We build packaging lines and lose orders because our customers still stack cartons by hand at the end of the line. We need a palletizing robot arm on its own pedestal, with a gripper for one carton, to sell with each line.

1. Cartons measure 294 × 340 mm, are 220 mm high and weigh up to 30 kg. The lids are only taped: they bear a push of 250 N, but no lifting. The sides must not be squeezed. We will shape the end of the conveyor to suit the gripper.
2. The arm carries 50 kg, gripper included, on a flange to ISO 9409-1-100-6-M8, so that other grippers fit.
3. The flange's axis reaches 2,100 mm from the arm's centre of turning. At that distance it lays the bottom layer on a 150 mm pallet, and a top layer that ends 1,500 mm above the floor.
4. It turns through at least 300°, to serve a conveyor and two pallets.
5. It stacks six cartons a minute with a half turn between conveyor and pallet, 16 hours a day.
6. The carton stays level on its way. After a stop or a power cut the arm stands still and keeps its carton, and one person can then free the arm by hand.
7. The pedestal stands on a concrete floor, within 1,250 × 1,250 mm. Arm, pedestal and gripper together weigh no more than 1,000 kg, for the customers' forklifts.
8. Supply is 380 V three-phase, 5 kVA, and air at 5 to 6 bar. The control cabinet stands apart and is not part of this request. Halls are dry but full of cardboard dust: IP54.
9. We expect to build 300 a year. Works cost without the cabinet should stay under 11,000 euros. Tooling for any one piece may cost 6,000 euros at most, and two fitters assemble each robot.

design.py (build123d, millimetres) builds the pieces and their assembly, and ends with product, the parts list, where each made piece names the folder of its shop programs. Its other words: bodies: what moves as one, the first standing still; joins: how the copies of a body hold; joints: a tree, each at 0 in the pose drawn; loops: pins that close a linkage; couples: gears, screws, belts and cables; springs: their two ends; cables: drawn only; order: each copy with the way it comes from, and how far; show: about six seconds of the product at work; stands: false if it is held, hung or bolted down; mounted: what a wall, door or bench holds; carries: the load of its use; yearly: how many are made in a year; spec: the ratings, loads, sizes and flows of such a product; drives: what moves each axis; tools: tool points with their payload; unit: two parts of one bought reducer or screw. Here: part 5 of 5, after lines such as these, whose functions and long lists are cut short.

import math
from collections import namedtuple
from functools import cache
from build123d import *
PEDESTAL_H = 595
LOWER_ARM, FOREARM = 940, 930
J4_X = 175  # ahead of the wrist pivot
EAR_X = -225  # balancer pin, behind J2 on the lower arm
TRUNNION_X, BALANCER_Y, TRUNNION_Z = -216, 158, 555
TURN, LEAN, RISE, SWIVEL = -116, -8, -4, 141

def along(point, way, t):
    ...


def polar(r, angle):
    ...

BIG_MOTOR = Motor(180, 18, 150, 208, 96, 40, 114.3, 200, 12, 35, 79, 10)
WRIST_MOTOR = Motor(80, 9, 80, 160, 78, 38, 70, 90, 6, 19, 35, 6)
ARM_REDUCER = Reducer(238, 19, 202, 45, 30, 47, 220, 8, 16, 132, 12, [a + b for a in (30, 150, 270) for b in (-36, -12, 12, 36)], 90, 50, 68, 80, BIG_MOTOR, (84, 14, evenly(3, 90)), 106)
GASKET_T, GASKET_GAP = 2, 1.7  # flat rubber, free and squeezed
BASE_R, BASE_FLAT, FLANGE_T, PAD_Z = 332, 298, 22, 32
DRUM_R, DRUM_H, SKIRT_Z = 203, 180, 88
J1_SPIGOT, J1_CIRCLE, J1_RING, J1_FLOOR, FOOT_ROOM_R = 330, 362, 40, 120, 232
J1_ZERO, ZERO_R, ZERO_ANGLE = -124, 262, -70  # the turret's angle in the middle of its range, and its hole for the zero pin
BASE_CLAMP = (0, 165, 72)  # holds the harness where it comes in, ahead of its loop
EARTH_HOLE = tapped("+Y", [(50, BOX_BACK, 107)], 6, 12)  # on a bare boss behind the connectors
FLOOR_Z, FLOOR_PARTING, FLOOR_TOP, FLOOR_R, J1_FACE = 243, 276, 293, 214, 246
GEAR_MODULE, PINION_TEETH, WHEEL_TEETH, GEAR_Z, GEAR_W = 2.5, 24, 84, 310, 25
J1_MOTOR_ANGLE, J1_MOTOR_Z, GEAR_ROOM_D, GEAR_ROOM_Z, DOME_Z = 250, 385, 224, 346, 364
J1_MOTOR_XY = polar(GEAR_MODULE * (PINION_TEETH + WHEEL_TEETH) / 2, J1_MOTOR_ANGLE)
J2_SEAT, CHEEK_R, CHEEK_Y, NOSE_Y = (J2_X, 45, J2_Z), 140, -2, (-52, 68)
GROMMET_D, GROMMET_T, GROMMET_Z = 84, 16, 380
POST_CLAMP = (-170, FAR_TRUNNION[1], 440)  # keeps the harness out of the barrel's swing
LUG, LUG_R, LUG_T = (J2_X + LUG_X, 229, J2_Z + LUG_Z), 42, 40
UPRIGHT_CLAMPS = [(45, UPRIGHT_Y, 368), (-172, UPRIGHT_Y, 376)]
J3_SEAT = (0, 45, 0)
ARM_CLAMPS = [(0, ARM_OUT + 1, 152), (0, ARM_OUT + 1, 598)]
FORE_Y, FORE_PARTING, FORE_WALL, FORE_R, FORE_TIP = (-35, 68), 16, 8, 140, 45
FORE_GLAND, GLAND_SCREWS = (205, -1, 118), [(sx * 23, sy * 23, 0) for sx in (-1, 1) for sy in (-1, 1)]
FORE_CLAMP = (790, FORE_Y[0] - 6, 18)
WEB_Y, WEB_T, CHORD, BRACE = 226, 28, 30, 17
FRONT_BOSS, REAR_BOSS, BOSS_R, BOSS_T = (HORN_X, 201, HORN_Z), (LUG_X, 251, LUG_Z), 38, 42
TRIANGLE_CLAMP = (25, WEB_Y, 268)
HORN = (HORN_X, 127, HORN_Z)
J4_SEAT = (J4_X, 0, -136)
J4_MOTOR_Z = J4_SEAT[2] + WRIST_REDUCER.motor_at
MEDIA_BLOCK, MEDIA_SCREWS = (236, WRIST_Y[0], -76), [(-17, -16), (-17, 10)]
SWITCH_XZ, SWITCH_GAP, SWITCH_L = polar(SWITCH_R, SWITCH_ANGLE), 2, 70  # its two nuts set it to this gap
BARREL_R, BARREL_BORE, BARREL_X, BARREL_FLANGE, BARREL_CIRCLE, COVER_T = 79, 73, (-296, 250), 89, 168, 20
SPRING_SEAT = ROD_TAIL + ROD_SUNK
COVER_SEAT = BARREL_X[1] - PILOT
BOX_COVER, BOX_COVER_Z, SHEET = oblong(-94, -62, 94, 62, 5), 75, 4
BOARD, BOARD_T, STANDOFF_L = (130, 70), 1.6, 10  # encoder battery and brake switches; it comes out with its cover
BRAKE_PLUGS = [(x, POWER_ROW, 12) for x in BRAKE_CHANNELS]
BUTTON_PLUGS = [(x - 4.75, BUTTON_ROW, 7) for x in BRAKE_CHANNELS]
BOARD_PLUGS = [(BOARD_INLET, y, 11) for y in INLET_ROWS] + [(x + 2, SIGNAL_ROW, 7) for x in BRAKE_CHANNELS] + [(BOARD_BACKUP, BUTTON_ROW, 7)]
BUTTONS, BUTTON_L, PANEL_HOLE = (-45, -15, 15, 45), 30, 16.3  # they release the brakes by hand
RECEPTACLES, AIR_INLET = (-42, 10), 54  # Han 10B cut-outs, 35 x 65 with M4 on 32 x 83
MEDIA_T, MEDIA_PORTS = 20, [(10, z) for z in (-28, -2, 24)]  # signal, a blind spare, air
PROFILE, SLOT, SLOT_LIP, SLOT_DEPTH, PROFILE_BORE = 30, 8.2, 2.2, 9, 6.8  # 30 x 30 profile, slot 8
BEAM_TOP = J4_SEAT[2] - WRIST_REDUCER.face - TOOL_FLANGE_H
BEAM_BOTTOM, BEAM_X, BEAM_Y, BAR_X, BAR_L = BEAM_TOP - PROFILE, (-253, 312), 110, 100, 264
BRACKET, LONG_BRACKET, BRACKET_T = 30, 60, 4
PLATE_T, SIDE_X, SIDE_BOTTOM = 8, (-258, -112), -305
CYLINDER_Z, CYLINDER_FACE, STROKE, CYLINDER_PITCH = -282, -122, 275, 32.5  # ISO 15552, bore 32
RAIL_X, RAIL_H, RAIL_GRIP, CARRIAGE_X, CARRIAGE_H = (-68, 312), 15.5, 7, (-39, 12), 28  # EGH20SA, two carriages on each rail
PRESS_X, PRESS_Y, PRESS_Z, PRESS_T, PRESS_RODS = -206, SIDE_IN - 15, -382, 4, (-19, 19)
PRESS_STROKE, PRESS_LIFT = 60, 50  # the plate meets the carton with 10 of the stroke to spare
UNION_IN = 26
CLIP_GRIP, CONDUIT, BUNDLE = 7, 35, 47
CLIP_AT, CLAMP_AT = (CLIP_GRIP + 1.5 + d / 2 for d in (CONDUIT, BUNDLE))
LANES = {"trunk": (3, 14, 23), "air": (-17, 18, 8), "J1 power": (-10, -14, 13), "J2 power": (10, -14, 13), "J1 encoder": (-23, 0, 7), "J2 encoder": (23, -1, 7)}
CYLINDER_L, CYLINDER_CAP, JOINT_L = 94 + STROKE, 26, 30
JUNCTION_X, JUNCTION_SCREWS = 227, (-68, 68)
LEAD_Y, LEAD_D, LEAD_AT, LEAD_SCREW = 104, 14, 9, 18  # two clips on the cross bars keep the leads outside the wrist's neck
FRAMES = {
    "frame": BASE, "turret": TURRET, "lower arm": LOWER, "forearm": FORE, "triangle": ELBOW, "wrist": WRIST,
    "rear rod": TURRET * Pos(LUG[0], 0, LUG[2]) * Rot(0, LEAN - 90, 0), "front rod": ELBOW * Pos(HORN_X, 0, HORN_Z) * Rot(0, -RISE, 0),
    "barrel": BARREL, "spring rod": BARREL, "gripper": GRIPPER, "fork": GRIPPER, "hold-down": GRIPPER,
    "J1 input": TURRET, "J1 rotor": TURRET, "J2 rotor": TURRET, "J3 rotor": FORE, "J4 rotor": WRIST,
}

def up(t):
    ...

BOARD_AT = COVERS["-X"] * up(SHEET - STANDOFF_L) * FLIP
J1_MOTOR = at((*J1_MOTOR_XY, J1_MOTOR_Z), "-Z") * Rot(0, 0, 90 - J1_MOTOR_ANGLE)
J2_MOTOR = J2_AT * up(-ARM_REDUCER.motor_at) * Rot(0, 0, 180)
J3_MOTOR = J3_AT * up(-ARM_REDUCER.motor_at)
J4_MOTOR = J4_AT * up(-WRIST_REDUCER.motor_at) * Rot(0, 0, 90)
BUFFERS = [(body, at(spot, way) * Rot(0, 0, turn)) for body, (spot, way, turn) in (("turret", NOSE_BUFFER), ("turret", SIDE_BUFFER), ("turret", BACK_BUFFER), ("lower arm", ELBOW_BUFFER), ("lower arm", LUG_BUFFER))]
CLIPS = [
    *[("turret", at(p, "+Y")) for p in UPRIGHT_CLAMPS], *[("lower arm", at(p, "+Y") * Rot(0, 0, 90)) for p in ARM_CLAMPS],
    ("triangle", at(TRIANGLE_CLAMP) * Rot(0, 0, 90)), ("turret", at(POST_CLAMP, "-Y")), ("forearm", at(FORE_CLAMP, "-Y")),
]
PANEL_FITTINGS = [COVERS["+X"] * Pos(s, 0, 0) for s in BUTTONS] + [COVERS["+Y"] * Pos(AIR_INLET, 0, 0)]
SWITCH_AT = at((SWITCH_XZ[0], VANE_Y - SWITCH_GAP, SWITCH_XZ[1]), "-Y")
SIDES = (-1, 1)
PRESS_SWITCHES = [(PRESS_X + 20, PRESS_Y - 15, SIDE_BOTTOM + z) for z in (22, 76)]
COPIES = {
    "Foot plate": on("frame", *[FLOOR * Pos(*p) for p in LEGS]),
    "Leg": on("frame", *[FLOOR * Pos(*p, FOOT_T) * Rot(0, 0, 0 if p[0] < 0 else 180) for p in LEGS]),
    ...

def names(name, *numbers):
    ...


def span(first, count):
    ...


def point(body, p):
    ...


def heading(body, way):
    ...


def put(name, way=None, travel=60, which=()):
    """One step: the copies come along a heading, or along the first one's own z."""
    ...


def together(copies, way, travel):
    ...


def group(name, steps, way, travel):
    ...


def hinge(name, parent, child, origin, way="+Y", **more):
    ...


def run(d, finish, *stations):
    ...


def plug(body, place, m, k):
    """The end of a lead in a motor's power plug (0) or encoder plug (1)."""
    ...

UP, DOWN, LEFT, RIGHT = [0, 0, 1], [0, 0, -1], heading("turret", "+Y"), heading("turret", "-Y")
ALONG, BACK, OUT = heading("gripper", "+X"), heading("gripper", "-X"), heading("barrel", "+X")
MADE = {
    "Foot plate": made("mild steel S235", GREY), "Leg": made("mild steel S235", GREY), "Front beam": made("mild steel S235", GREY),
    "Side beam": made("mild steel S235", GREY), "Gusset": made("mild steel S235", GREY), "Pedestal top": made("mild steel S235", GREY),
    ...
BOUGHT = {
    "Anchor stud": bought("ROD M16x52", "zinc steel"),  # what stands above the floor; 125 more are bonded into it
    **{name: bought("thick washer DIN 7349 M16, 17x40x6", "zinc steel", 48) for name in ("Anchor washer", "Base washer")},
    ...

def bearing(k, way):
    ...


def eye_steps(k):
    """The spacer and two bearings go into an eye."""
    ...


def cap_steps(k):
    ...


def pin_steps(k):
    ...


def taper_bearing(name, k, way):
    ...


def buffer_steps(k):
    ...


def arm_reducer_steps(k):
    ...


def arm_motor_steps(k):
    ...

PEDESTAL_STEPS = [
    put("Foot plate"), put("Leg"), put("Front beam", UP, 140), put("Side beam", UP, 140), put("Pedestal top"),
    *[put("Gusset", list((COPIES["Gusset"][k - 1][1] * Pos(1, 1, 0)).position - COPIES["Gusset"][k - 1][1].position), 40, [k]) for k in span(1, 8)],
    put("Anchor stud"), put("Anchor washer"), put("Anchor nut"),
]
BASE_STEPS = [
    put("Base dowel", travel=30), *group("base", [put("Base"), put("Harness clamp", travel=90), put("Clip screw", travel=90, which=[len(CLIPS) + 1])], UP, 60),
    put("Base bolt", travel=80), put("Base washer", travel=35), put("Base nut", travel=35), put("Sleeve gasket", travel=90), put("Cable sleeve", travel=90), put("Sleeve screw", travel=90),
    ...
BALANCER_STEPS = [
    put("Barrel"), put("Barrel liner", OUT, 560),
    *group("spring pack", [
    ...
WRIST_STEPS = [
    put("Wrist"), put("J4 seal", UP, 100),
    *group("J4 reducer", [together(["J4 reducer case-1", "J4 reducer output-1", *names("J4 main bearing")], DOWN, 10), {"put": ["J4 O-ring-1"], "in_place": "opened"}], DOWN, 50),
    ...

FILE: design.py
ARM_STEPS = [
    *arm_reducer_steps(1), *group("balancer", BALANCER_STEPS, LEFT, 260), put("Upright dowel", travel=30), put("Upright", LEFT, 100), put("Upright bolt"), put("Type plate"), put("Type plate screw"),
    bearing(11, RIGHT), bearing(12, LEFT), *cap_steps(6), *cap_steps(7),
    *group("lower arm", [put("Lower arm"), *[put("Outlet plug", travel=20, which=[k]) for k in (2, 3)]], LEFT, 120), put("Arm bolt", travel=80, which=span(1, 12)), *pin_steps(5), put("Barrel plug", travel=25), *arm_motor_steps(1),
    *group("forearm", [
        put("Forearm"), *arm_reducer_steps(2),
        taper_bearing("Wrist", 1, RIGHT), put("Wrist spacer", LEFT, 90), taper_bearing("Wrist", 2, LEFT), put("Wrist seal", RIGHT, 20, [1]), put("Wrist seal", LEFT, 20, [2]),
        put("Conduit gland"), put("Gland screw"), put("Grease nipple", which=[3]),
    ], RIGHT, 100),
    put("Arm bolt", travel=80, which=span(13, 12)), *arm_motor_steps(2), put("Stub"), put("Stub screw"),
    *group("triangle", [put("Triangle"), taper_bearing("Triangle", 1, RIGHT), put("Triangle seal", RIGHT, 20)], LEFT, 70), put("Stub spacer"), taper_bearing("Triangle", 2, LEFT),
    put("Stub washer"), put("Stub end screw"), put("Triangle cap"), put("Triangle cap screw"),
    *group("rear rod", [put("Rear rod"), *eye_steps(1), *eye_steps(2)], LEFT, 80), *pin_steps(1), *pin_steps(2),
    *group("wrist", WRIST_STEPS, heading("forearm", "+X"), 120),
    put("Wrist shaft", travel=170), put("Wrist shaft screw"), put("Wrist sleeve", RIGHT, 70), put("Wrist end screw", travel=70),
    *group("front rod", [put("Front rod"), *eye_steps(3), *eye_steps(4)], UP, 100), *pin_steps(3), *pin_steps(4),
]
FITTING_STEPS = [
    *[step for k in span(1, len(BUFFERS)) for step in buffer_steps(k)],
    *[step for k in span(1, len(CLIPS)) for step in (put("Conduit clip", which=[k]), put("Clip screw", which=[k]))],
    put("Grease nipple", which=[1]), put("Blind plug", travel=20), put("Earth lug", travel=110), put("Earth washer", travel=110), put("Earth screw", travel=110),
    *[put("Cover gasket", which=[k]) for k in span(1, 3)],
    *group("board cover", [put("Board cover"), put("Board standoff", [-1, 0, 0], 20), put("Service board"), put("Board screw")], [-1, 0, 0], 60),
    *group("buttons", [put("Box cover"), put("Release button"), put("Button nut")], [1, 0, 0], 50),
    *group("connectors", [put("Connector plate"), put("Power receptacle"), put("Signal receptacle"), put("Receptacle screw"), put("Air inlet"), put("Inlet nut")], [0, 1, 0], 40),
    *[put("Cover screw", which=span(10 * k + 1, 10)) for k in range(3)],
]
# The second rail is tightened last, as the fork is run along the first.
GRIPPER_STEPS = [
    put("Beam"), put("Beam nut", ALONG, 600), put("Rail nut", ALONG, 400),
    *group("cross bars", [put("Adapter plate"), put("Centring ring", UP, 30), put("Cross bar", UP), put("Bar nut", heading("gripper", "+Y"), 280), put("Adapter screw")], UP, 60),
    put("Corner bracket", UP, 40), put("Bracket screw", which=span(1, 8)),
    put("Bracket screw", travel=20, which=[11, 13, 15, 17]), put("Bracket screw", travel=20, which=[12, 14, 16, 18]),
    put("Valve plate"), put("Junction box"), put("Lead clip"), put("Top screw"), together(["Valve block-1", *names("Valve coil")], UP, 40), put("Valve screw"),
    together(names("Rail") + names("Carriage"), DOWN, 40),
    {**put("Rail screw", which=[1, 2, 8, 9]), "aside": {carriage: [110 * v for v in ALONG] for carriage in names("Carriage")}}, put("Rail screw", which=[*span(3, 5), *span(10, 5)]),
    put("Side plate", DOWN, 40), put("Side screw", travel=25, which=[1, 2]), put("Side screw", travel=25, which=[3, 4]),
    put("End cap", travel=20, which=[1, 3]), put("End cap", travel=20, which=[2, 4]), put("End cap", travel=20, which=[5, 7]), put("End cap", travel=20, which=[6, 8]),
]
TOOL_STEPS = [
    put("Tool dowel", DOWN, 30), *group("gripper frame", GRIPPER_STEPS, DOWN, 80), put("Tool screw"),
    put("Stripper bracket", DOWN, 70), put("Bracket screw", which=[9, 10]), put("Stripper plate", DOWN), put("Bracket screw", travel=20, which=[19, 20]),
    *group("cylinder", [
        together(["Cylinder barrel-1", "Cylinder head-1", "Cylinder foot-1", "Cylinder rod-1", *names("Reed switch")], UP, 10),
        put("Cylinder plate", ALONG, 70), put("Cylinder screw"), put("Rod nut", ALONG, 30), put("Floating joint", ALONG, 30),
    ], BACK, 240),
    together(names("Press body") + names("Press rods") + names("Press switch"), DOWN, 110), put("Cross screw", which=span(1, 4)), put("Cross screw", which=span(5, 4)),
    put("Hold-down plate", DOWN), put("Hold-down screw"), put("Hold-down pad", DOWN),
    *group("fork", [
        put("Fork plate"), put("Fork gusset", ALONG), put("Fork screw", which=span(1, 4)), put("Tine", ALONG, 300), put("Tine screw"),
        put("Tine bar"), put("Tine bar screw"), put("Carriage plate"), put("Fork screw", which=span(5, 6)),
    ], ALONG, 420),
    put("Carriage screw", travel=20), put("Joint nut", travel=25), put("Carton", BACK, 320),
]

# The seals' rims and the dowels are drawn at their nominal size: their interference lies in their own tolerances
JOINS = [
    *[[f"Leg-{k}", other, "weld"] for k in span(1, 4) for other in (f"Foot plate-{k}", "Pedestal top-1", f"Front beam-{2 - k % 2}", f"Side beam-{(k + 1) // 2}", f"Gusset-{2 * k - 1}", f"Gusset-{2 * k}")],
    *[[beam, "Pedestal top-1", "weld"] for beam in names("Front beam") + names("Side beam")],
    *[[f"Gusset-{2 * k - 1}", f"Front beam-{2 - k % 2}", "weld"] for k in span(1, 4)],
    *[[f"Gusset-{2 * k}", f"Side beam-{(k + 1) // 2}", "weld"] for k in span(1, 4)],
    *[[standoff, "Board cover-1", "press"] for standoff in names("Board standoff")],
    *[[dowel, host, "press"] for name, host in (("Base", "Pedestal top-1"), ("Turret", "J1 reducer output-1"), ("Upright", "Turret-1"), ("Flange", "J4 reducer output-1"), ("Tool", "Tool flange-1")) for dowel in names(name + " dowel")],
    *[[f"Arm dowel-{k}", f"Arm reducer output-{k}", "press"] for k in (1, 2)],
    *[[cup, "Triangle-1", "press"] for cup in names("Triangle bearing cup")],
    *[[f"End cap-{k}", (names("Beam") + names("Cross bar"))[(k - 1) // 2], "press"] for k in span(1, 8)],
    *[[seal, "Forearm-1", "press"] for seal in names("Wrist seal") + names("Wrist bearing cup") + ["Motor seal-2"]],
    ["Motor seal-1", "Turret-1", "press"], ["Sleeve seal-1", "Turret-1", "press"], ["J4 seal-1", "Wrist-1", "press"], ["Triangle seal-1", "Triangle-1", "press"],
    ["Blind plug-1", "Base-1", "snap"], ["Barrel plug-1", "Barrel-1", "snap"], ["Harness grommet-1", "Turret-1", "press"],
    ["Rod gland-1", "Balancer cover-1", "press"], ["Rod bush-1", "Rod gland-1", "press"], ["Rod wiper-1", "Rod gland-1", "press"],
    ["Stop pin-1", "Turret-1", "press"], ["Stop sleeve-1", "Stop pin-1", "press"], ["Centring ring-1", "Adapter plate-1", "press"], ["Hold-down pad-1", "Hold-down plate-1", "glue"],
    ["Pivot inner ring-11", "Barrel-1", "press"], ["Pivot inner ring-12", "Barrel-1", "press"],
]

CABLE, SILVER, RED, BLUE, GREEN = "black rubber", "#98999d plastic", "#e0203c plastic", "#2a78d0 plastic", "#1c5c38 plastic"
INSERT_Y = BASE_FLAT + GASKET_GAP + SHEET - 14


# From the base's clamp the harness lies in a free loop round the hollow foot, and rises through the sleeve to the turret's grommet.
# Each lead has 1.2 m or more between the two, so that J1's 170 degrees twist it by 140 a metre, where such cable is made for 180
LOOP_R, LOOP_BEND, LOOP_TOP = 184, 76, J1_FLOOR - 8
LOOP_Z = LOOP_TOP - LOOP_BEND
J1_LOOP = [
    (along(BASE_CLAMP, "-Z", CLAMP_AT), (0, -1, 0)),
    *[((x, y, LOOP_Z), (*polar(1, way), 0)) for x, y, way in ((24, 100, -50), (80, 58, -25), (158, -34, -85))],
    *[((*polar(LOOP_R, a), LOOP_Z), (*polar(1, a - 90), 0)) for a in (-60, -100, -140)],
    *[(tuple(Vector(LOOP_BEND - LOOP_R, 0, LOOP_Z) + polar(LOOP_BEND, a)), (*polar(1, a - 90), 0)) for a in range(180, 44, -27)],
    *[((*polar(LOOP_BEND * (1 - s), 135), LOOP_TOP - LOOP_BEND * c), (*polar(c, -45), s)) for c, s in (polar(1, a) for a in (30, 60, 90))],
]

def loop_planes():
    """The harness's section at each station of its loop, as it lies untwisted in the middle of J1's range."""
    planes, x, last = [], Vector(*polar(1, J1_ZERO)), Vector(0, 0, 1)
    for spot, way in J1_LOOP[::-1]:
        way = Vector(way).normalized()
        x, last = x - (way + last) * x.dot(way) / (1 + way.dot(last)), way
        planes.append(Plane(spot, x_dir=x, z_dir=way))
    return planes[::-1]


def riser(lane, s, z=0, depth=0):
    """From the connector plate through the base's clamp, round the loop, up the sleeve and out of the turret's grommet."""
    x, y, _ = LANES[lane]
    loop = [("frame", tuple(plane.from_local_coords((0.78 * x, 0.78 * y, 0))), tuple(plane.z_dir)) for plane in loop_planes()]
    return [("frame", (-s, INSERT_Y - depth, BOX_COVER_Z + z), "-Y"), *loop, *[("turret", (x, y, GROMMET_Z - t), "+Z") for t in (GROMMET_T, 0)]]


def coil(start, end, r, turns):
    """Stations along a coiled hose on the gripper."""
    axis = Plane(start, z_dir=Vector(end) - Vector(start))
    lead, steps = (Vector(end) - Vector(start)).length / (4 * turns), range(4 * turns + 1)
    return [("gripper", tuple(axis.from_local_coords((*polar(r, 90 * k), lead * k))), tuple(axis.from_local_coords((*polar(r, 90 * k + 90), lead * 0.64)) - axis.origin)) for k in steps]


def floor_lead(s, z):
    """From a hood over the pedestal's rear edge to a coil on the floor."""
    loops = [("frame", (190 + x, 690 + y, z - PEDESTAL_H + k), (*polar(1, 90 * k + 90), 0)) for k in range(1, 9) for x, y in [polar(120 - 3 * k, 90 * k)]]
    return [("frame", (-s, INSERT_Y + 106, BOX_COVER_Z), "+Y"), ("frame", (40 - s, 560, -10), (0.2, 0.4, -1)), ("frame", (200 - s, 620, -380), (0.4, 0.1, -1)), ("frame", (320, 700, z + 40 - PEDESTAL_H), (0, 1, -0.6)), *loops]


def tier(k):
    """Where the board's leads lie, side by side and over the harness: how far out, and how high."""
    return 4.5 * (k // 5), 70 + 4.5 * (k % 5)


def slack(k, spot):
    """From a plug of the service board round a loop, which lets the board come out with its cover."""
    start, (out, z) = (BOARD_AT * Pos(spot[0], spot[1], BOARD_T + spot[2])).position, tier(k)
    return [("frame", tuple(start), "+X"), ("frame", (-205, start.Y / 2, z), (1, -0.4, 0)), ("frame", (-140, -80 - out, z), "+X"), ("frame", (out - 100, -35, z), "+Y"), ("frame", (out - 100, 60, z), "+Y")]


def board_lead(k, spot):
    """On to the signal receptacle."""
    out, z = tier(k)
    return run(4, CABLE, *slack(k, spot), ("frame", (out - 56, 170, z), (0.3, 1, 0)), ("frame", (-21, INSERT_Y, 52 + 4.5 * k), "+Y"))


def button_lead(k, spot):
    """On to a release button."""
    end, (out, z) = (PANEL_FITTINGS[k] * up(SHEET - BUTTON_L)).position, tier(k + 7)
    return run(4, CABLE, *slack(k + 7, spot), ("frame", (0, 122 - out, z), "+X"), ("frame", (200, end.Y, end.Z), (1, -0.2, 0)), ("frame", tuple(end), "+X"))


def brake_lead(k, spot, lead):
    """On to the base's clamp, and from there inside a motor's lead."""
    out, z = tier(k + 11)
    return run(4, CABLE, *slack(k + 11, spot), ("frame", (out - 66, 160, z), (0.2, 1, 0)), ("frame", (-28, 212, z - 12), (1, 0, -0.5)), *lead[1:])


def tied(k, d, finish, *stations):
    """A lead of the gripper, on through the clips on both cross bars to the junction box."""
    y, z, _ = Vector(LEAD_Y, BEAM_TOP + PROFILE + LEAD_AT) + polar(4.8 * bool(k), 45 * k)
    return run(d, finish, *[("gripper", *station) for station in stations], *[("gripper", (x, y, z), "+X") for x in (-BAR_X - 6, BAR_X, JUNCTION_X - 58)])


def harness(x, y):
    """A lead comes out of the conduit in the forearm's gland, and goes on unbroken."""
    return [("forearm", (FORE_GLAND[0] + x, FORE_GLAND[1] + y, FORE_GLAND[2] + z), "-Z") for z in (4, -30)]


CONDUIT_WAY = [
    ("turret", (POST_CLAMP[0] + 20, POST_CLAMP[1] - CLIP_AT, POST_CLAMP[2]), "-X"), ("turret", along(POST_CLAMP, "-Y", CLIP_AT), "-X"), ("turret", (-320, 158, 385), (0, 1, -0.15)),
    ("turret", along(UPRIGHT_CLAMPS[1], "+Y", CLIP_AT), "+X"), ("turret", along(UPRIGHT_CLAMPS[0], "+Y", CLIP_AT), "+X"), ("turret", (230, 300, 392), (1, -0.1, 0.45)),
    ("lower arm", (-10, 272, 0), (0.1, 0, 1)), ("lower arm", along(ARM_CLAMPS[0], "+Y", CLIP_AT), "+Z"), ("lower arm", along(ARM_CLAMPS[1], "+Y", CLIP_AT), "+Z"),
    ("lower arm", (20, 282, 860), (0.1, 0.15, 1)), ("triangle", (28, 315, 205), "+Z"), ("triangle", along(TRIANGLE_CLAMP, "+Z", CLIP_AT), "-Y"),
    ("triangle", (-90, -20, 300), (0.1, -1, -0.1)), ("triangle", (90, -145, 288), (1, 0.3, -0.15)), ("forearm", along(FORE_GLAND, "+Z", 4), "-Z"),  # a loop of 800, for the forearm hanging down
]
J1_POWER = [*riser("J1 power", RECEPTACLES[0] - 6, 10), ("turret", (-58, -10, 426), "-X"), ("turret", (-150, -42, 412), (-1, -0.8, 0)), plug("turret", J1_MOTOR, BIG_MOTOR, 0)]
J2_POWER = [*riser("J2 power", RECEPTACLES[0] - 6, -6), ("turret", (70, -45, 470), (1, -0.6, 0.8)), plug("turret", J2_MOTOR, BIG_MOTOR, 0)]
TRUNK = [*riser("trunk", sum(RECEPTACLES) / 2, -16), ("turret", (-72, 13, 456), "-X"), *CONDUIT_WAY]  # the six leads of J3, J4, the limit switch and the gripper as one bundle
MEDIA_END = MEDIA_BLOCK[1] - MEDIA_T
VALVE_TOP = BEAM_TOP + BRACKET_T + 72

# Supply, all from the cabinet, which stands apart and holds the breaker:
#   380 V three-phase, 5 kVA, through four servo drives and the power receptacle's 40 A contacts: J1 to J3 each 2.9 kW, 12 A rated and 28 A peak in 4 mm2;
#     J4 750 W, 2 A rated and 6 A peak in 0.75 mm2. Each lead runs unbroken to its motor's plug.
#     Earth goes from that receptacle to its screw in the base, and in each power lead to the motor's case, whose bare flange earths the casting under it.
#   24 V, 5 A, for four brakes (0.9 A each; J4 0.4 A), whose cores of 0.75 mm2 join the power leads. It comes switched by the safety relay, on a pair of 2.5 mm2
#     in the signal cable and on 16 A contacts, and leaves 22.5 V at the coils with the cabinet 10 m away; they need 21.6. The other cores have 0.25 mm2.
#     Each is cut twice: its plus by the safety relay, and its minus by its drive's output, on the service board. A suppressor of 33 V lets it close at once.
#     The four release buttons on the base have a second such pair, fused apart and fed ahead of the relay, so that they work after a stop, also from a battery.
#   The gripper is on the cabinet's I/O, through the wrist's socket and the junction box: four valve coils (0.13 A each), the pressure switch, two reed
#     switches on the fork and two on the hold-down. The lower of these is reached only when no carton is there.
#   5 V, 0.6 A from the drives for four absolute encoders, one lead each, with two more cores from the motor's thermal protector to its drive.
#     The service board's 3.6 V cell, led to them at the signal receptacle, keeps their count.
#   Air at 0.5 MPa through the inlet, the conduit and the media block to the check valve and both valves; the hold-down gets 0.15 MPa from the regulator.
#     Pad and tines then hold a carton of 30 kg to 9.8 m/s2 sideways; the controller keeps it under 8.
#     Without current the valves close all their ports, so that fork and hold-down stay where they are and keep their pressure. If the air fails, the arm stops.
#   The stop buttons are the cabinet's: its safety relay takes the drives' torque off, drops the brakes and cuts the valve coils.
#     The wrist's limit switch (24 V, 30 mA) has its own lead of four cores, and both its channels go to that relay; a key on the cabinet bridges it to jog back.
CABLES = [
    run(22, CABLE, *floor_lead(RECEPTACLES[0], 10)),
    run(18, CABLE, *floor_lead(RECEPTACLES[1], 36)),
    run(4, "#9ac828 plastic", ("frame", (30, INSERT_Y, 95), "-Y"), ("frame", (6, 232, 104), (-0.2, -1, 0.1)), ("frame", tuple(Vector(EARTH_HOLE.spots[0]) + (-21, 2.5, 0)), "+X")),
    run(13, CABLE, *J1_POWER),
    run(7, CABLE, *riser("J1 encoder", RECEPTACLES[1], 10), ("turret", (-90, 5, 470), (-1, 0, 1)), ("turret", (-185, -70, 590), (0, -0.3, 1)), plug("turret", J1_MOTOR, BIG_MOTOR, 1)),
    run(13, CABLE, *J2_POWER),
    run(7, CABLE, *riser("J2 encoder", RECEPTACLES[1] - 8, 20), ("turret", (110, -70, 420), (1, -1, 0)), ("turret", (230, -220, 470), (0.5, -1, 0.5)), plug("turret", J2_MOTOR, BIG_MOTOR, 1)),
    *[board_lead(k, spot) for k, spot in enumerate(BOARD_PLUGS)],
    *[button_lead(k, spot) for k, spot in enumerate(BUTTON_PLUGS)],
    *[brake_lead(k, *pair) for k, pair in enumerate(zip(BRAKE_PLUGS, (J1_POWER, J2_POWER, TRUNK, TRUNK)))],
    run(23, CABLE, *TRUNK),
    run(8, "black plastic", *riser("air", AIR_INLET, 0, UNION_IN - 14), ("turret", (-70, 22, 436), "-X"), *CONDUIT_WAY),
    run(CONDUIT, SILVER, *CONDUIT_WAY),
    run(13, CABLE, *harness(-7, -5), ("forearm", (205, -10, 35), (0.2, -0.3, -1)), ("forearm", (185, -65, 0), (-0.6, -1, 0)), plug("forearm", J3_MOTOR, BIG_MOTOR, 0)),
    run(7, CABLE, *harness(-6, 9), ("forearm", (250, -10, 20), (0.4, -1, -0.6)), ("forearm", (250, -140, -50), (-0.1, -1, -0.2)), ("forearm", (170, -262, -20), (-1, -0.4, 0.3)), plug("forearm", J3_MOTOR, BIG_MOTOR, 1)),
    run(
        9, CABLE,
        *harness(8, -6), ("forearm", (290, 10, 30), (1, 0, -0.3)), ("forearm", (720, 10, 0), "+X"), ("forearm", (824, 10, 42), (0.3, -0.2, 1)), ("forearm", (850, -45, 66), (0.4, -1, -0.2)),
        ("wrist", (10, -118, 0), (1, -0.3, -0.7)), ("wrist", (135, -116, -62), "+X"), plug("wrist", J4_MOTOR, WRIST_MOTOR, 0),
    ),
    run(
        6, CABLE,
        *harness(9, 6), ("forearm", (290, 24, 30), (1, 0, -0.3)), ("forearm", (720, 24, 0), "+X"), ("forearm", (824, 24, 46), (0.3, 0, 1)), ("forearm", (880, -20, 76), (1, -0.9, 0)),
        ("wrist", (100, -92, 70), (1, -0.2, 0.4)), plug("wrist", J4_MOTOR, WRIST_MOTOR, 1),
    ),
    run(
        8, RED,
        *harness(1, 2), ("forearm", (228, -10, 10), (0.2, -0.6, -1)), ("forearm", (225, -85, -110), "-Z"), ("forearm", (255, -95, -255), "+X"), ("forearm", (310, -70, -90), (0.4, 0.2, 1)),
        ("forearm", (430, -48, -10), "+X"), ("forearm", along(FORE_CLAMP, "-Y", CLIP_AT), "+X"), ("wrist", (-50, -96, 0), (1, -0.15, 0)), ("wrist", (90, -100, -22), (1, 0, -0.4)), ("wrist", (MEDIA_BLOCK[0] - 50, MEDIA_BLOCK[1] - 10, MEDIA_BLOCK[2] + MEDIA_PORTS[2][1]), "+X"),
    ),
    run(
        8, RED,
        ("wrist", (MEDIA_BLOCK[0] + 10, MEDIA_END - 23, MEDIA_BLOCK[2] + MEDIA_PORTS[2][1]), "-Y"), ("wrist", (MEDIA_BLOCK[0] + 26, MEDIA_END - 58, -62), (0.7, -0.7, -0.6)),
        *coil((-205, 56, -96), (-335, 108, -175), 22, 13),  # a spiral of 1.8 m, low enough to pass under wrist and forearm as J4 winds it round the neck
        ("gripper", (-380, 60, -196), (-0.4, -1, 0)), ("gripper", (-368, 8, -188), (0.7, -0.7, 0)), ("gripper", (-340, 0, -186), "+X"),
    ),
    run(
        6, CABLE,
        *harness(2, 12), ("forearm", (290, 17, 16), (1, 0, -0.3)), ("forearm", (720, 17, -9), "+X"), ("forearm", (824, 17, 30), (0.3, 0, 1)), ("forearm", (845, -25, 82), (0.4, -1, 0)),
        ("wrist", (0, -106, -24), (1, 0, -0.9)), ("wrist", (130, -89, -100), (1, 0, -0.2)), ("wrist", (MEDIA_BLOCK[0] + MEDIA_PORTS[0][0] - 20, MEDIA_BLOCK[1] - 9, MEDIA_BLOCK[2] + MEDIA_PORTS[0][1]), "+X"),
    ),
    run(
        5, CABLE,
        *harness(-1, -12), ("forearm", (290, 3, 16), (1, 0, -0.3)), ("forearm", (720, 3, -9), "+X"), ("forearm", (818, 4, 34), (0.2, -0.1, 1)), ("forearm", (835, -34, 76), (0.4, -1, 0)),
        ("wrist", (-6, -122, 4), (1, -0.2, -0.9)), ("wrist", (30, -128, -32), (1, 0.2, -0.6)), ("wrist", tuple((SWITCH_AT * up(SWITCH_L)).position), "+Y"),
    ),
    run(
        6, GREEN,
        ("wrist", (MEDIA_BLOCK[0] + 10, MEDIA_END - 40, MEDIA_BLOCK[2] + MEDIA_PORTS[0][1]), "-Y"), ("gripper", (-128, 100, -140), (0.6, 0.8, -0.8)), ("gripper", (-88, 150, -152), (0.2, 0, 1)),
        *coil((-80, 128, -150), (20, 128, -150), 19, 8),  # a spiral, for J4's two turns
        ("gripper", (23, 109, -150), "-Z"), ("gripper", (26, 130, -172), (0, 1, -0.3)), ("gripper", (30, 156, -220), "-Z"), ("gripper", (80, 150, -305), "+X"), ("gripper", (140, 150, -220), "+Z"), ("gripper", (JUNCTION_X - 58, BEAM_Y + 22, -164), "+X"),
    ),
    *[tied(k, 4, "white plastic", ((-218, s * 17, -130), "+X"), ((-165, 56 + 10 * s, -152), (0.6, 1, -0.3))) for k, s in enumerate(SIDES)],
    tied(2, 4, "white plastic", ((-336, -59, -159), "-Y"), ((-316, -76, -152), "+X"), ((-215, -52, -160), (1, 0.6, 0)), ((-160, 56, -160), (0.5, 1, 0))),
    tied(3, 4, "white plastic", ((-336, 59, -159), "+Y"), ((-324, 72, -172), (0.7, -0.1, -0.7)), ((-286, 66, -184), (1, 0.1, 0)), ((-200, 88, -180), "+X")),
    tied(4, 4, CABLE, ((-232, 0, -188), "+X"), ((-170, 60, -174), (0.6, 1, 0.2))),
    *[tied(k, 3, CABLE, ((x, y - 6, z), "-Y"), ((x + 16, y - 24, z + 20), "+Z"), ((-156, 66, -190), (0.2, 0.5, 1))) for k, (x, y, z) in enumerate(PRESS_SWITCHES, 5)],
    *[tied(k, 3, CABLE, ((CYLINDER_FACE + x, 3, CYLINDER_Z - 22), "+Y"), ((CYLINDER_FACE + 0.8 * x, 34, CYLINDER_Z - 8), (-x / 300, 0.2, 1)), ((-160, 45, -245), (0.3, 0, 1)), ((-150, 60, -190), (0.2, 0.5, 1))) for k, x in enumerate((-48, 48 - CYLINDER_L), 7)],
    # The tubes arch low over the valves, so that they pass under the raised forearm.
    run(6, BLUE, ("gripper", (-305, 17, VALVE_TOP), "+Z"), ("gripper", (-328, 14, -109), "-X"), ("gripper", (-378, 0, -170), "-Z"), ("gripper", (-414, 0, -246), (-1, 0, -0.2)), ("gripper", (CYLINDER_FACE - CYLINDER_L + 33, 0, CYLINDER_Z + 32), "-X")),
    run(6, BLUE, ("gripper", (-280, 17, VALVE_TOP), "+Z"), ("gripper", (-296, -2, -106), (-0.8, -1, 0)), ("gripper", (-374, -70, -190), "-Z"), ("gripper", (-290, -24, -246), (1, 0.4, -0.1)), ("gripper", (CYLINDER_FACE - 33, 0, CYLINDER_Z + 32), "+X")),
    *[run(6, BLUE, ("gripper", (x, -17, VALVE_TOP), "+Z"), ("gripper", (x + 8, -44, -108), "-Y"), ("gripper", (x / 4 - 200, -84, -165), "-Z"), ("gripper", (x / 4 - 196, -76, z + 24), "-Z"), ("gripper", (PRESS_X - 34, -PRESS_Y, z), "+X")) for x, z in ((-305, -290), (-280, -250))],
    *[run(6, BLUE, ("gripper", (PRESS_X - 20, 15 - PRESS_Y, z), "+Y"), ("gripper", (PRESS_X - 20, 0, max(z, -232)), "+Y"), ("gripper", (PRESS_X - 20, PRESS_Y - 15, z), "+Y")) for z in (-220, -240)],
]

product = {
    "name": "Four-axis carton palletizing robot",
    "yearly": 300,
    "pieces": {
        **{name: {"folder": name.lower().replace(" ", "_").replace("-", "_"), **piece} for name, piece in MADE.items()},
        **BOUGHT,
    },
    "bodies": {body: [f"{name}-{k}" for name, copies in COPIES.items() for k, (b, _) in enumerate(copies, 1) if b == body] for body in FRAMES},
    "joins": JOINS,
    "joints": [
        hinge("J1", "frame", "turret", (0, 0, J1_FACE), "+Z", range=[-178, 162]),
        # The controller limits J2 and J3 together, and the wrist's limit switch stands behind it; J3 has all its range only with the arm leant out.
        hinge("J2", "turret", "lower arm", J2_SEAT, range=[-35 - LEAN, 90 - LEAN]),
        hinge("J3", "lower arm", "forearm", (0, J3_SEAT[1], LOWER_ARM), "-Y", range=[-52, 73], after={"J2": 54}),
        hinge("wrist pivot", "forearm", "wrist", (FOREARM, FORE_PARTING, 0)),
        hinge("J4", "wrist", "gripper", J4_SEAT, "+Z", range=[-360, 360]),
        hinge("triangle pivot", "lower arm", "triangle", (0, WEB_Y, LOWER_ARM)),
        hinge("rear rod pivot", "turret", "rear rod", along(LUG, "+Y", 29)),
        hinge("front rod pivot", "triangle", "front rod", along(FRONT_BOSS, "-Y", 29)),
        hinge("trunnion", "turret", "barrel", (TRUNNION_X, BALANCER_Y, TRUNNION_Z)),
        {**hinge("spring travel", "barrel", "spring rod", (BARREL_X[1], 0, 0), "+X"), "type": "slide"},
        {**hinge("fork", "gripper", "fork", (CARRIAGE_X[0], 0, CYLINDER_Z), "+X", range=[0, STROKE], after={"hold-down": PRESS_LIFT}), "type": "slide"},
        {**hinge("hold-down", "gripper", "hold-down", (PRESS_X, 0, SIDE_BOTTOM), "+Z", range=[0, PRESS_LIFT]), "type": "slide"},
        hinge("J1 input", "turret", "J1 input", (0, 0, DRUM_H), "+Z"),
        hinge("J1 rotor", "turret", "J1 rotor", (*J1_MOTOR_XY, J1_MOTOR_Z), "+Z"),
        hinge("J2 rotor", "turret", "J2 rotor", along(J2_SEAT, "-Y", ARM_REDUCER.motor_at)),
        hinge("J3 rotor", "forearm", "J3 rotor", along(J3_SEAT, "-Y", ARM_REDUCER.motor_at)),
        hinge("J4 rotor", "wrist", "J4 rotor", (J4_X, 0, J4_MOTOR_Z), "+Z"),
    ],
    "loops": [
        {"between": ["rear rod", "triangle"], "at": point("triangle", along(REAR_BOSS, "+Y", 29)), "axis": LEFT},
        {"between": ["front rod", "wrist"], "at": point("wrist", along(HORN, "+Y", 29)), "axis": LEFT},
        {"between": ["spring rod", "lower arm"], "at": point("lower arm", (EAR_X, BALANCER_Y, 0)), "axis": LEFT},
    ],
    "couples": [
        {"follows": "J1 input", "drive": "J1", "ratio": 30, "between": ["J1 reducer input-1", "J1 reducer output-1"], "unit": True},
        {"follows": "J1 rotor", "drive": "J1 input", "ratio": -WHEEL_TEETH / PINION_TEETH, "between": ["Pinion-1", "Centre gear-1"]},
        {"follows": "J2 rotor", "drive": "J2", "ratio": 121, "between": ["Arm input gear-1", "Arm reducer output-1"], "unit": True},
        {"follows": "J3 rotor", "drive": "J3", "ratio": 101, "between": ["Arm input gear-2", "Arm reducer output-2"], "unit": True},
        {"follows": "J4 rotor", "drive": "J4", "ratio": 57, "between": ["J4 input gear-1", "J4 reducer output-1"], "unit": True},
    ],
    # Rated is the lesser of the reducer's rating and the motor's torque through it at 85%.
    # With the forearm level and 50 kg, J2 bears 1.7, 2.5 and 2.8 kNm at 30, 60 and 90 degrees of lean; the balancer takes 0.4, 1.0 and 1.4 of it.
    "drives": [
        {"joint": "J1", "by": ["Motor case-1", "Motor rotor-1"], "rated": 1660, "peak": 4000, "speed": 170, "brake": True},
        {"joint": "J2", "by": ["Motor case-2", "Motor rotor-2"], "rated": 1600, "peak": 4000, "speed": 148, "brake": True},
        {"joint": "J3", "by": ["Motor case-3", "Motor rotor-3"], "rated": 1590, "peak": 3860, "speed": 178, "brake": True},
        {"joint": "J4", "by": ["J4 motor case-1", "J4 motor rotor-1"], "rated": 115, "peak": 340, "speed": 285, "brake": True},
        {"joint": "fork", "by": ["Cylinder barrel-1", "Cylinder rod-1"], "rated": 340, "peak": 400, "speed": 400},
        {"joint": "hold-down", "by": ["Press body-1", "Press rods-1"], "rated": 140, "peak": 190, "speed": 200},
    ],
    "tools": [{"on": "Tool flange-1", "at": point("gripper", (0, 0, BEAM_TOP)), "payload_kg": 50}],
    "springs": [
        {"copy": copy, "from": ["spring rod", point("barrel", (SPRING_SEAT, 0, 0))], "to": ["barrel", point("barrel", (COVER_SEAT, 0, 0))]}
        for copy in ("Balancer spring-1", "Inner spring-1")
    ],
    "cables": CABLES,
    "order": PEDESTAL_STEPS + BASE_STEPS + ARM_STEPS + FITTING_STEPS + TOOL_STEPS,
    "show": [
        {"move": {"J1": -22, "J2": 8, "J3": -22, "J4": -4}, "seconds": 1.2},
        {"move": {"J1": -41, "J2": 53, "J3": -25, "J4": 16}, "seconds": 1.4},
        {"move": {"hold-down": PRESS_LIFT}, "seconds": 0.3},
        {"move": {"fork": STROKE}, "seconds": 0.7},
        {"move": {"fork": 0}, "seconds": 0.6},
        {"move": {"hold-down": 0}, "seconds": 0.3},
        {"move": {"J1": 20, "J2": 10, "J3": 5, "J4": 100}, "seconds": 1.5},
        {"move": {"J1": 0, "J2": 0, "J3": 0, "J4": 0}, "seconds": 1},
    ],
    "carries": [{"on": names("Tine"), "newtons": 490}],  # a carton of 30 kg, and the hold-down
    "stands": False,
    "mounted": names("Foot plate") + names("Anchor stud"),
    # IP54 is that of the motors, plugs and grease rooms, and of the base, which the pedestal's top, the covers and the turret's grommet close.
    "spec": {
        "grams": 760000, "volts": 380, "watts": 5000, "ip": 54, "mates": [["Tool flange-1", "PCD 100"]],
        "flows": [{"of": "air", "bar": 6, "bore": 4, **{end: [round(v, 3) for v in (COPIES["Air fitting"][k][1] * up(15)).position] for end, k in (("in", 2), ("out", 1))}}],
    },
}
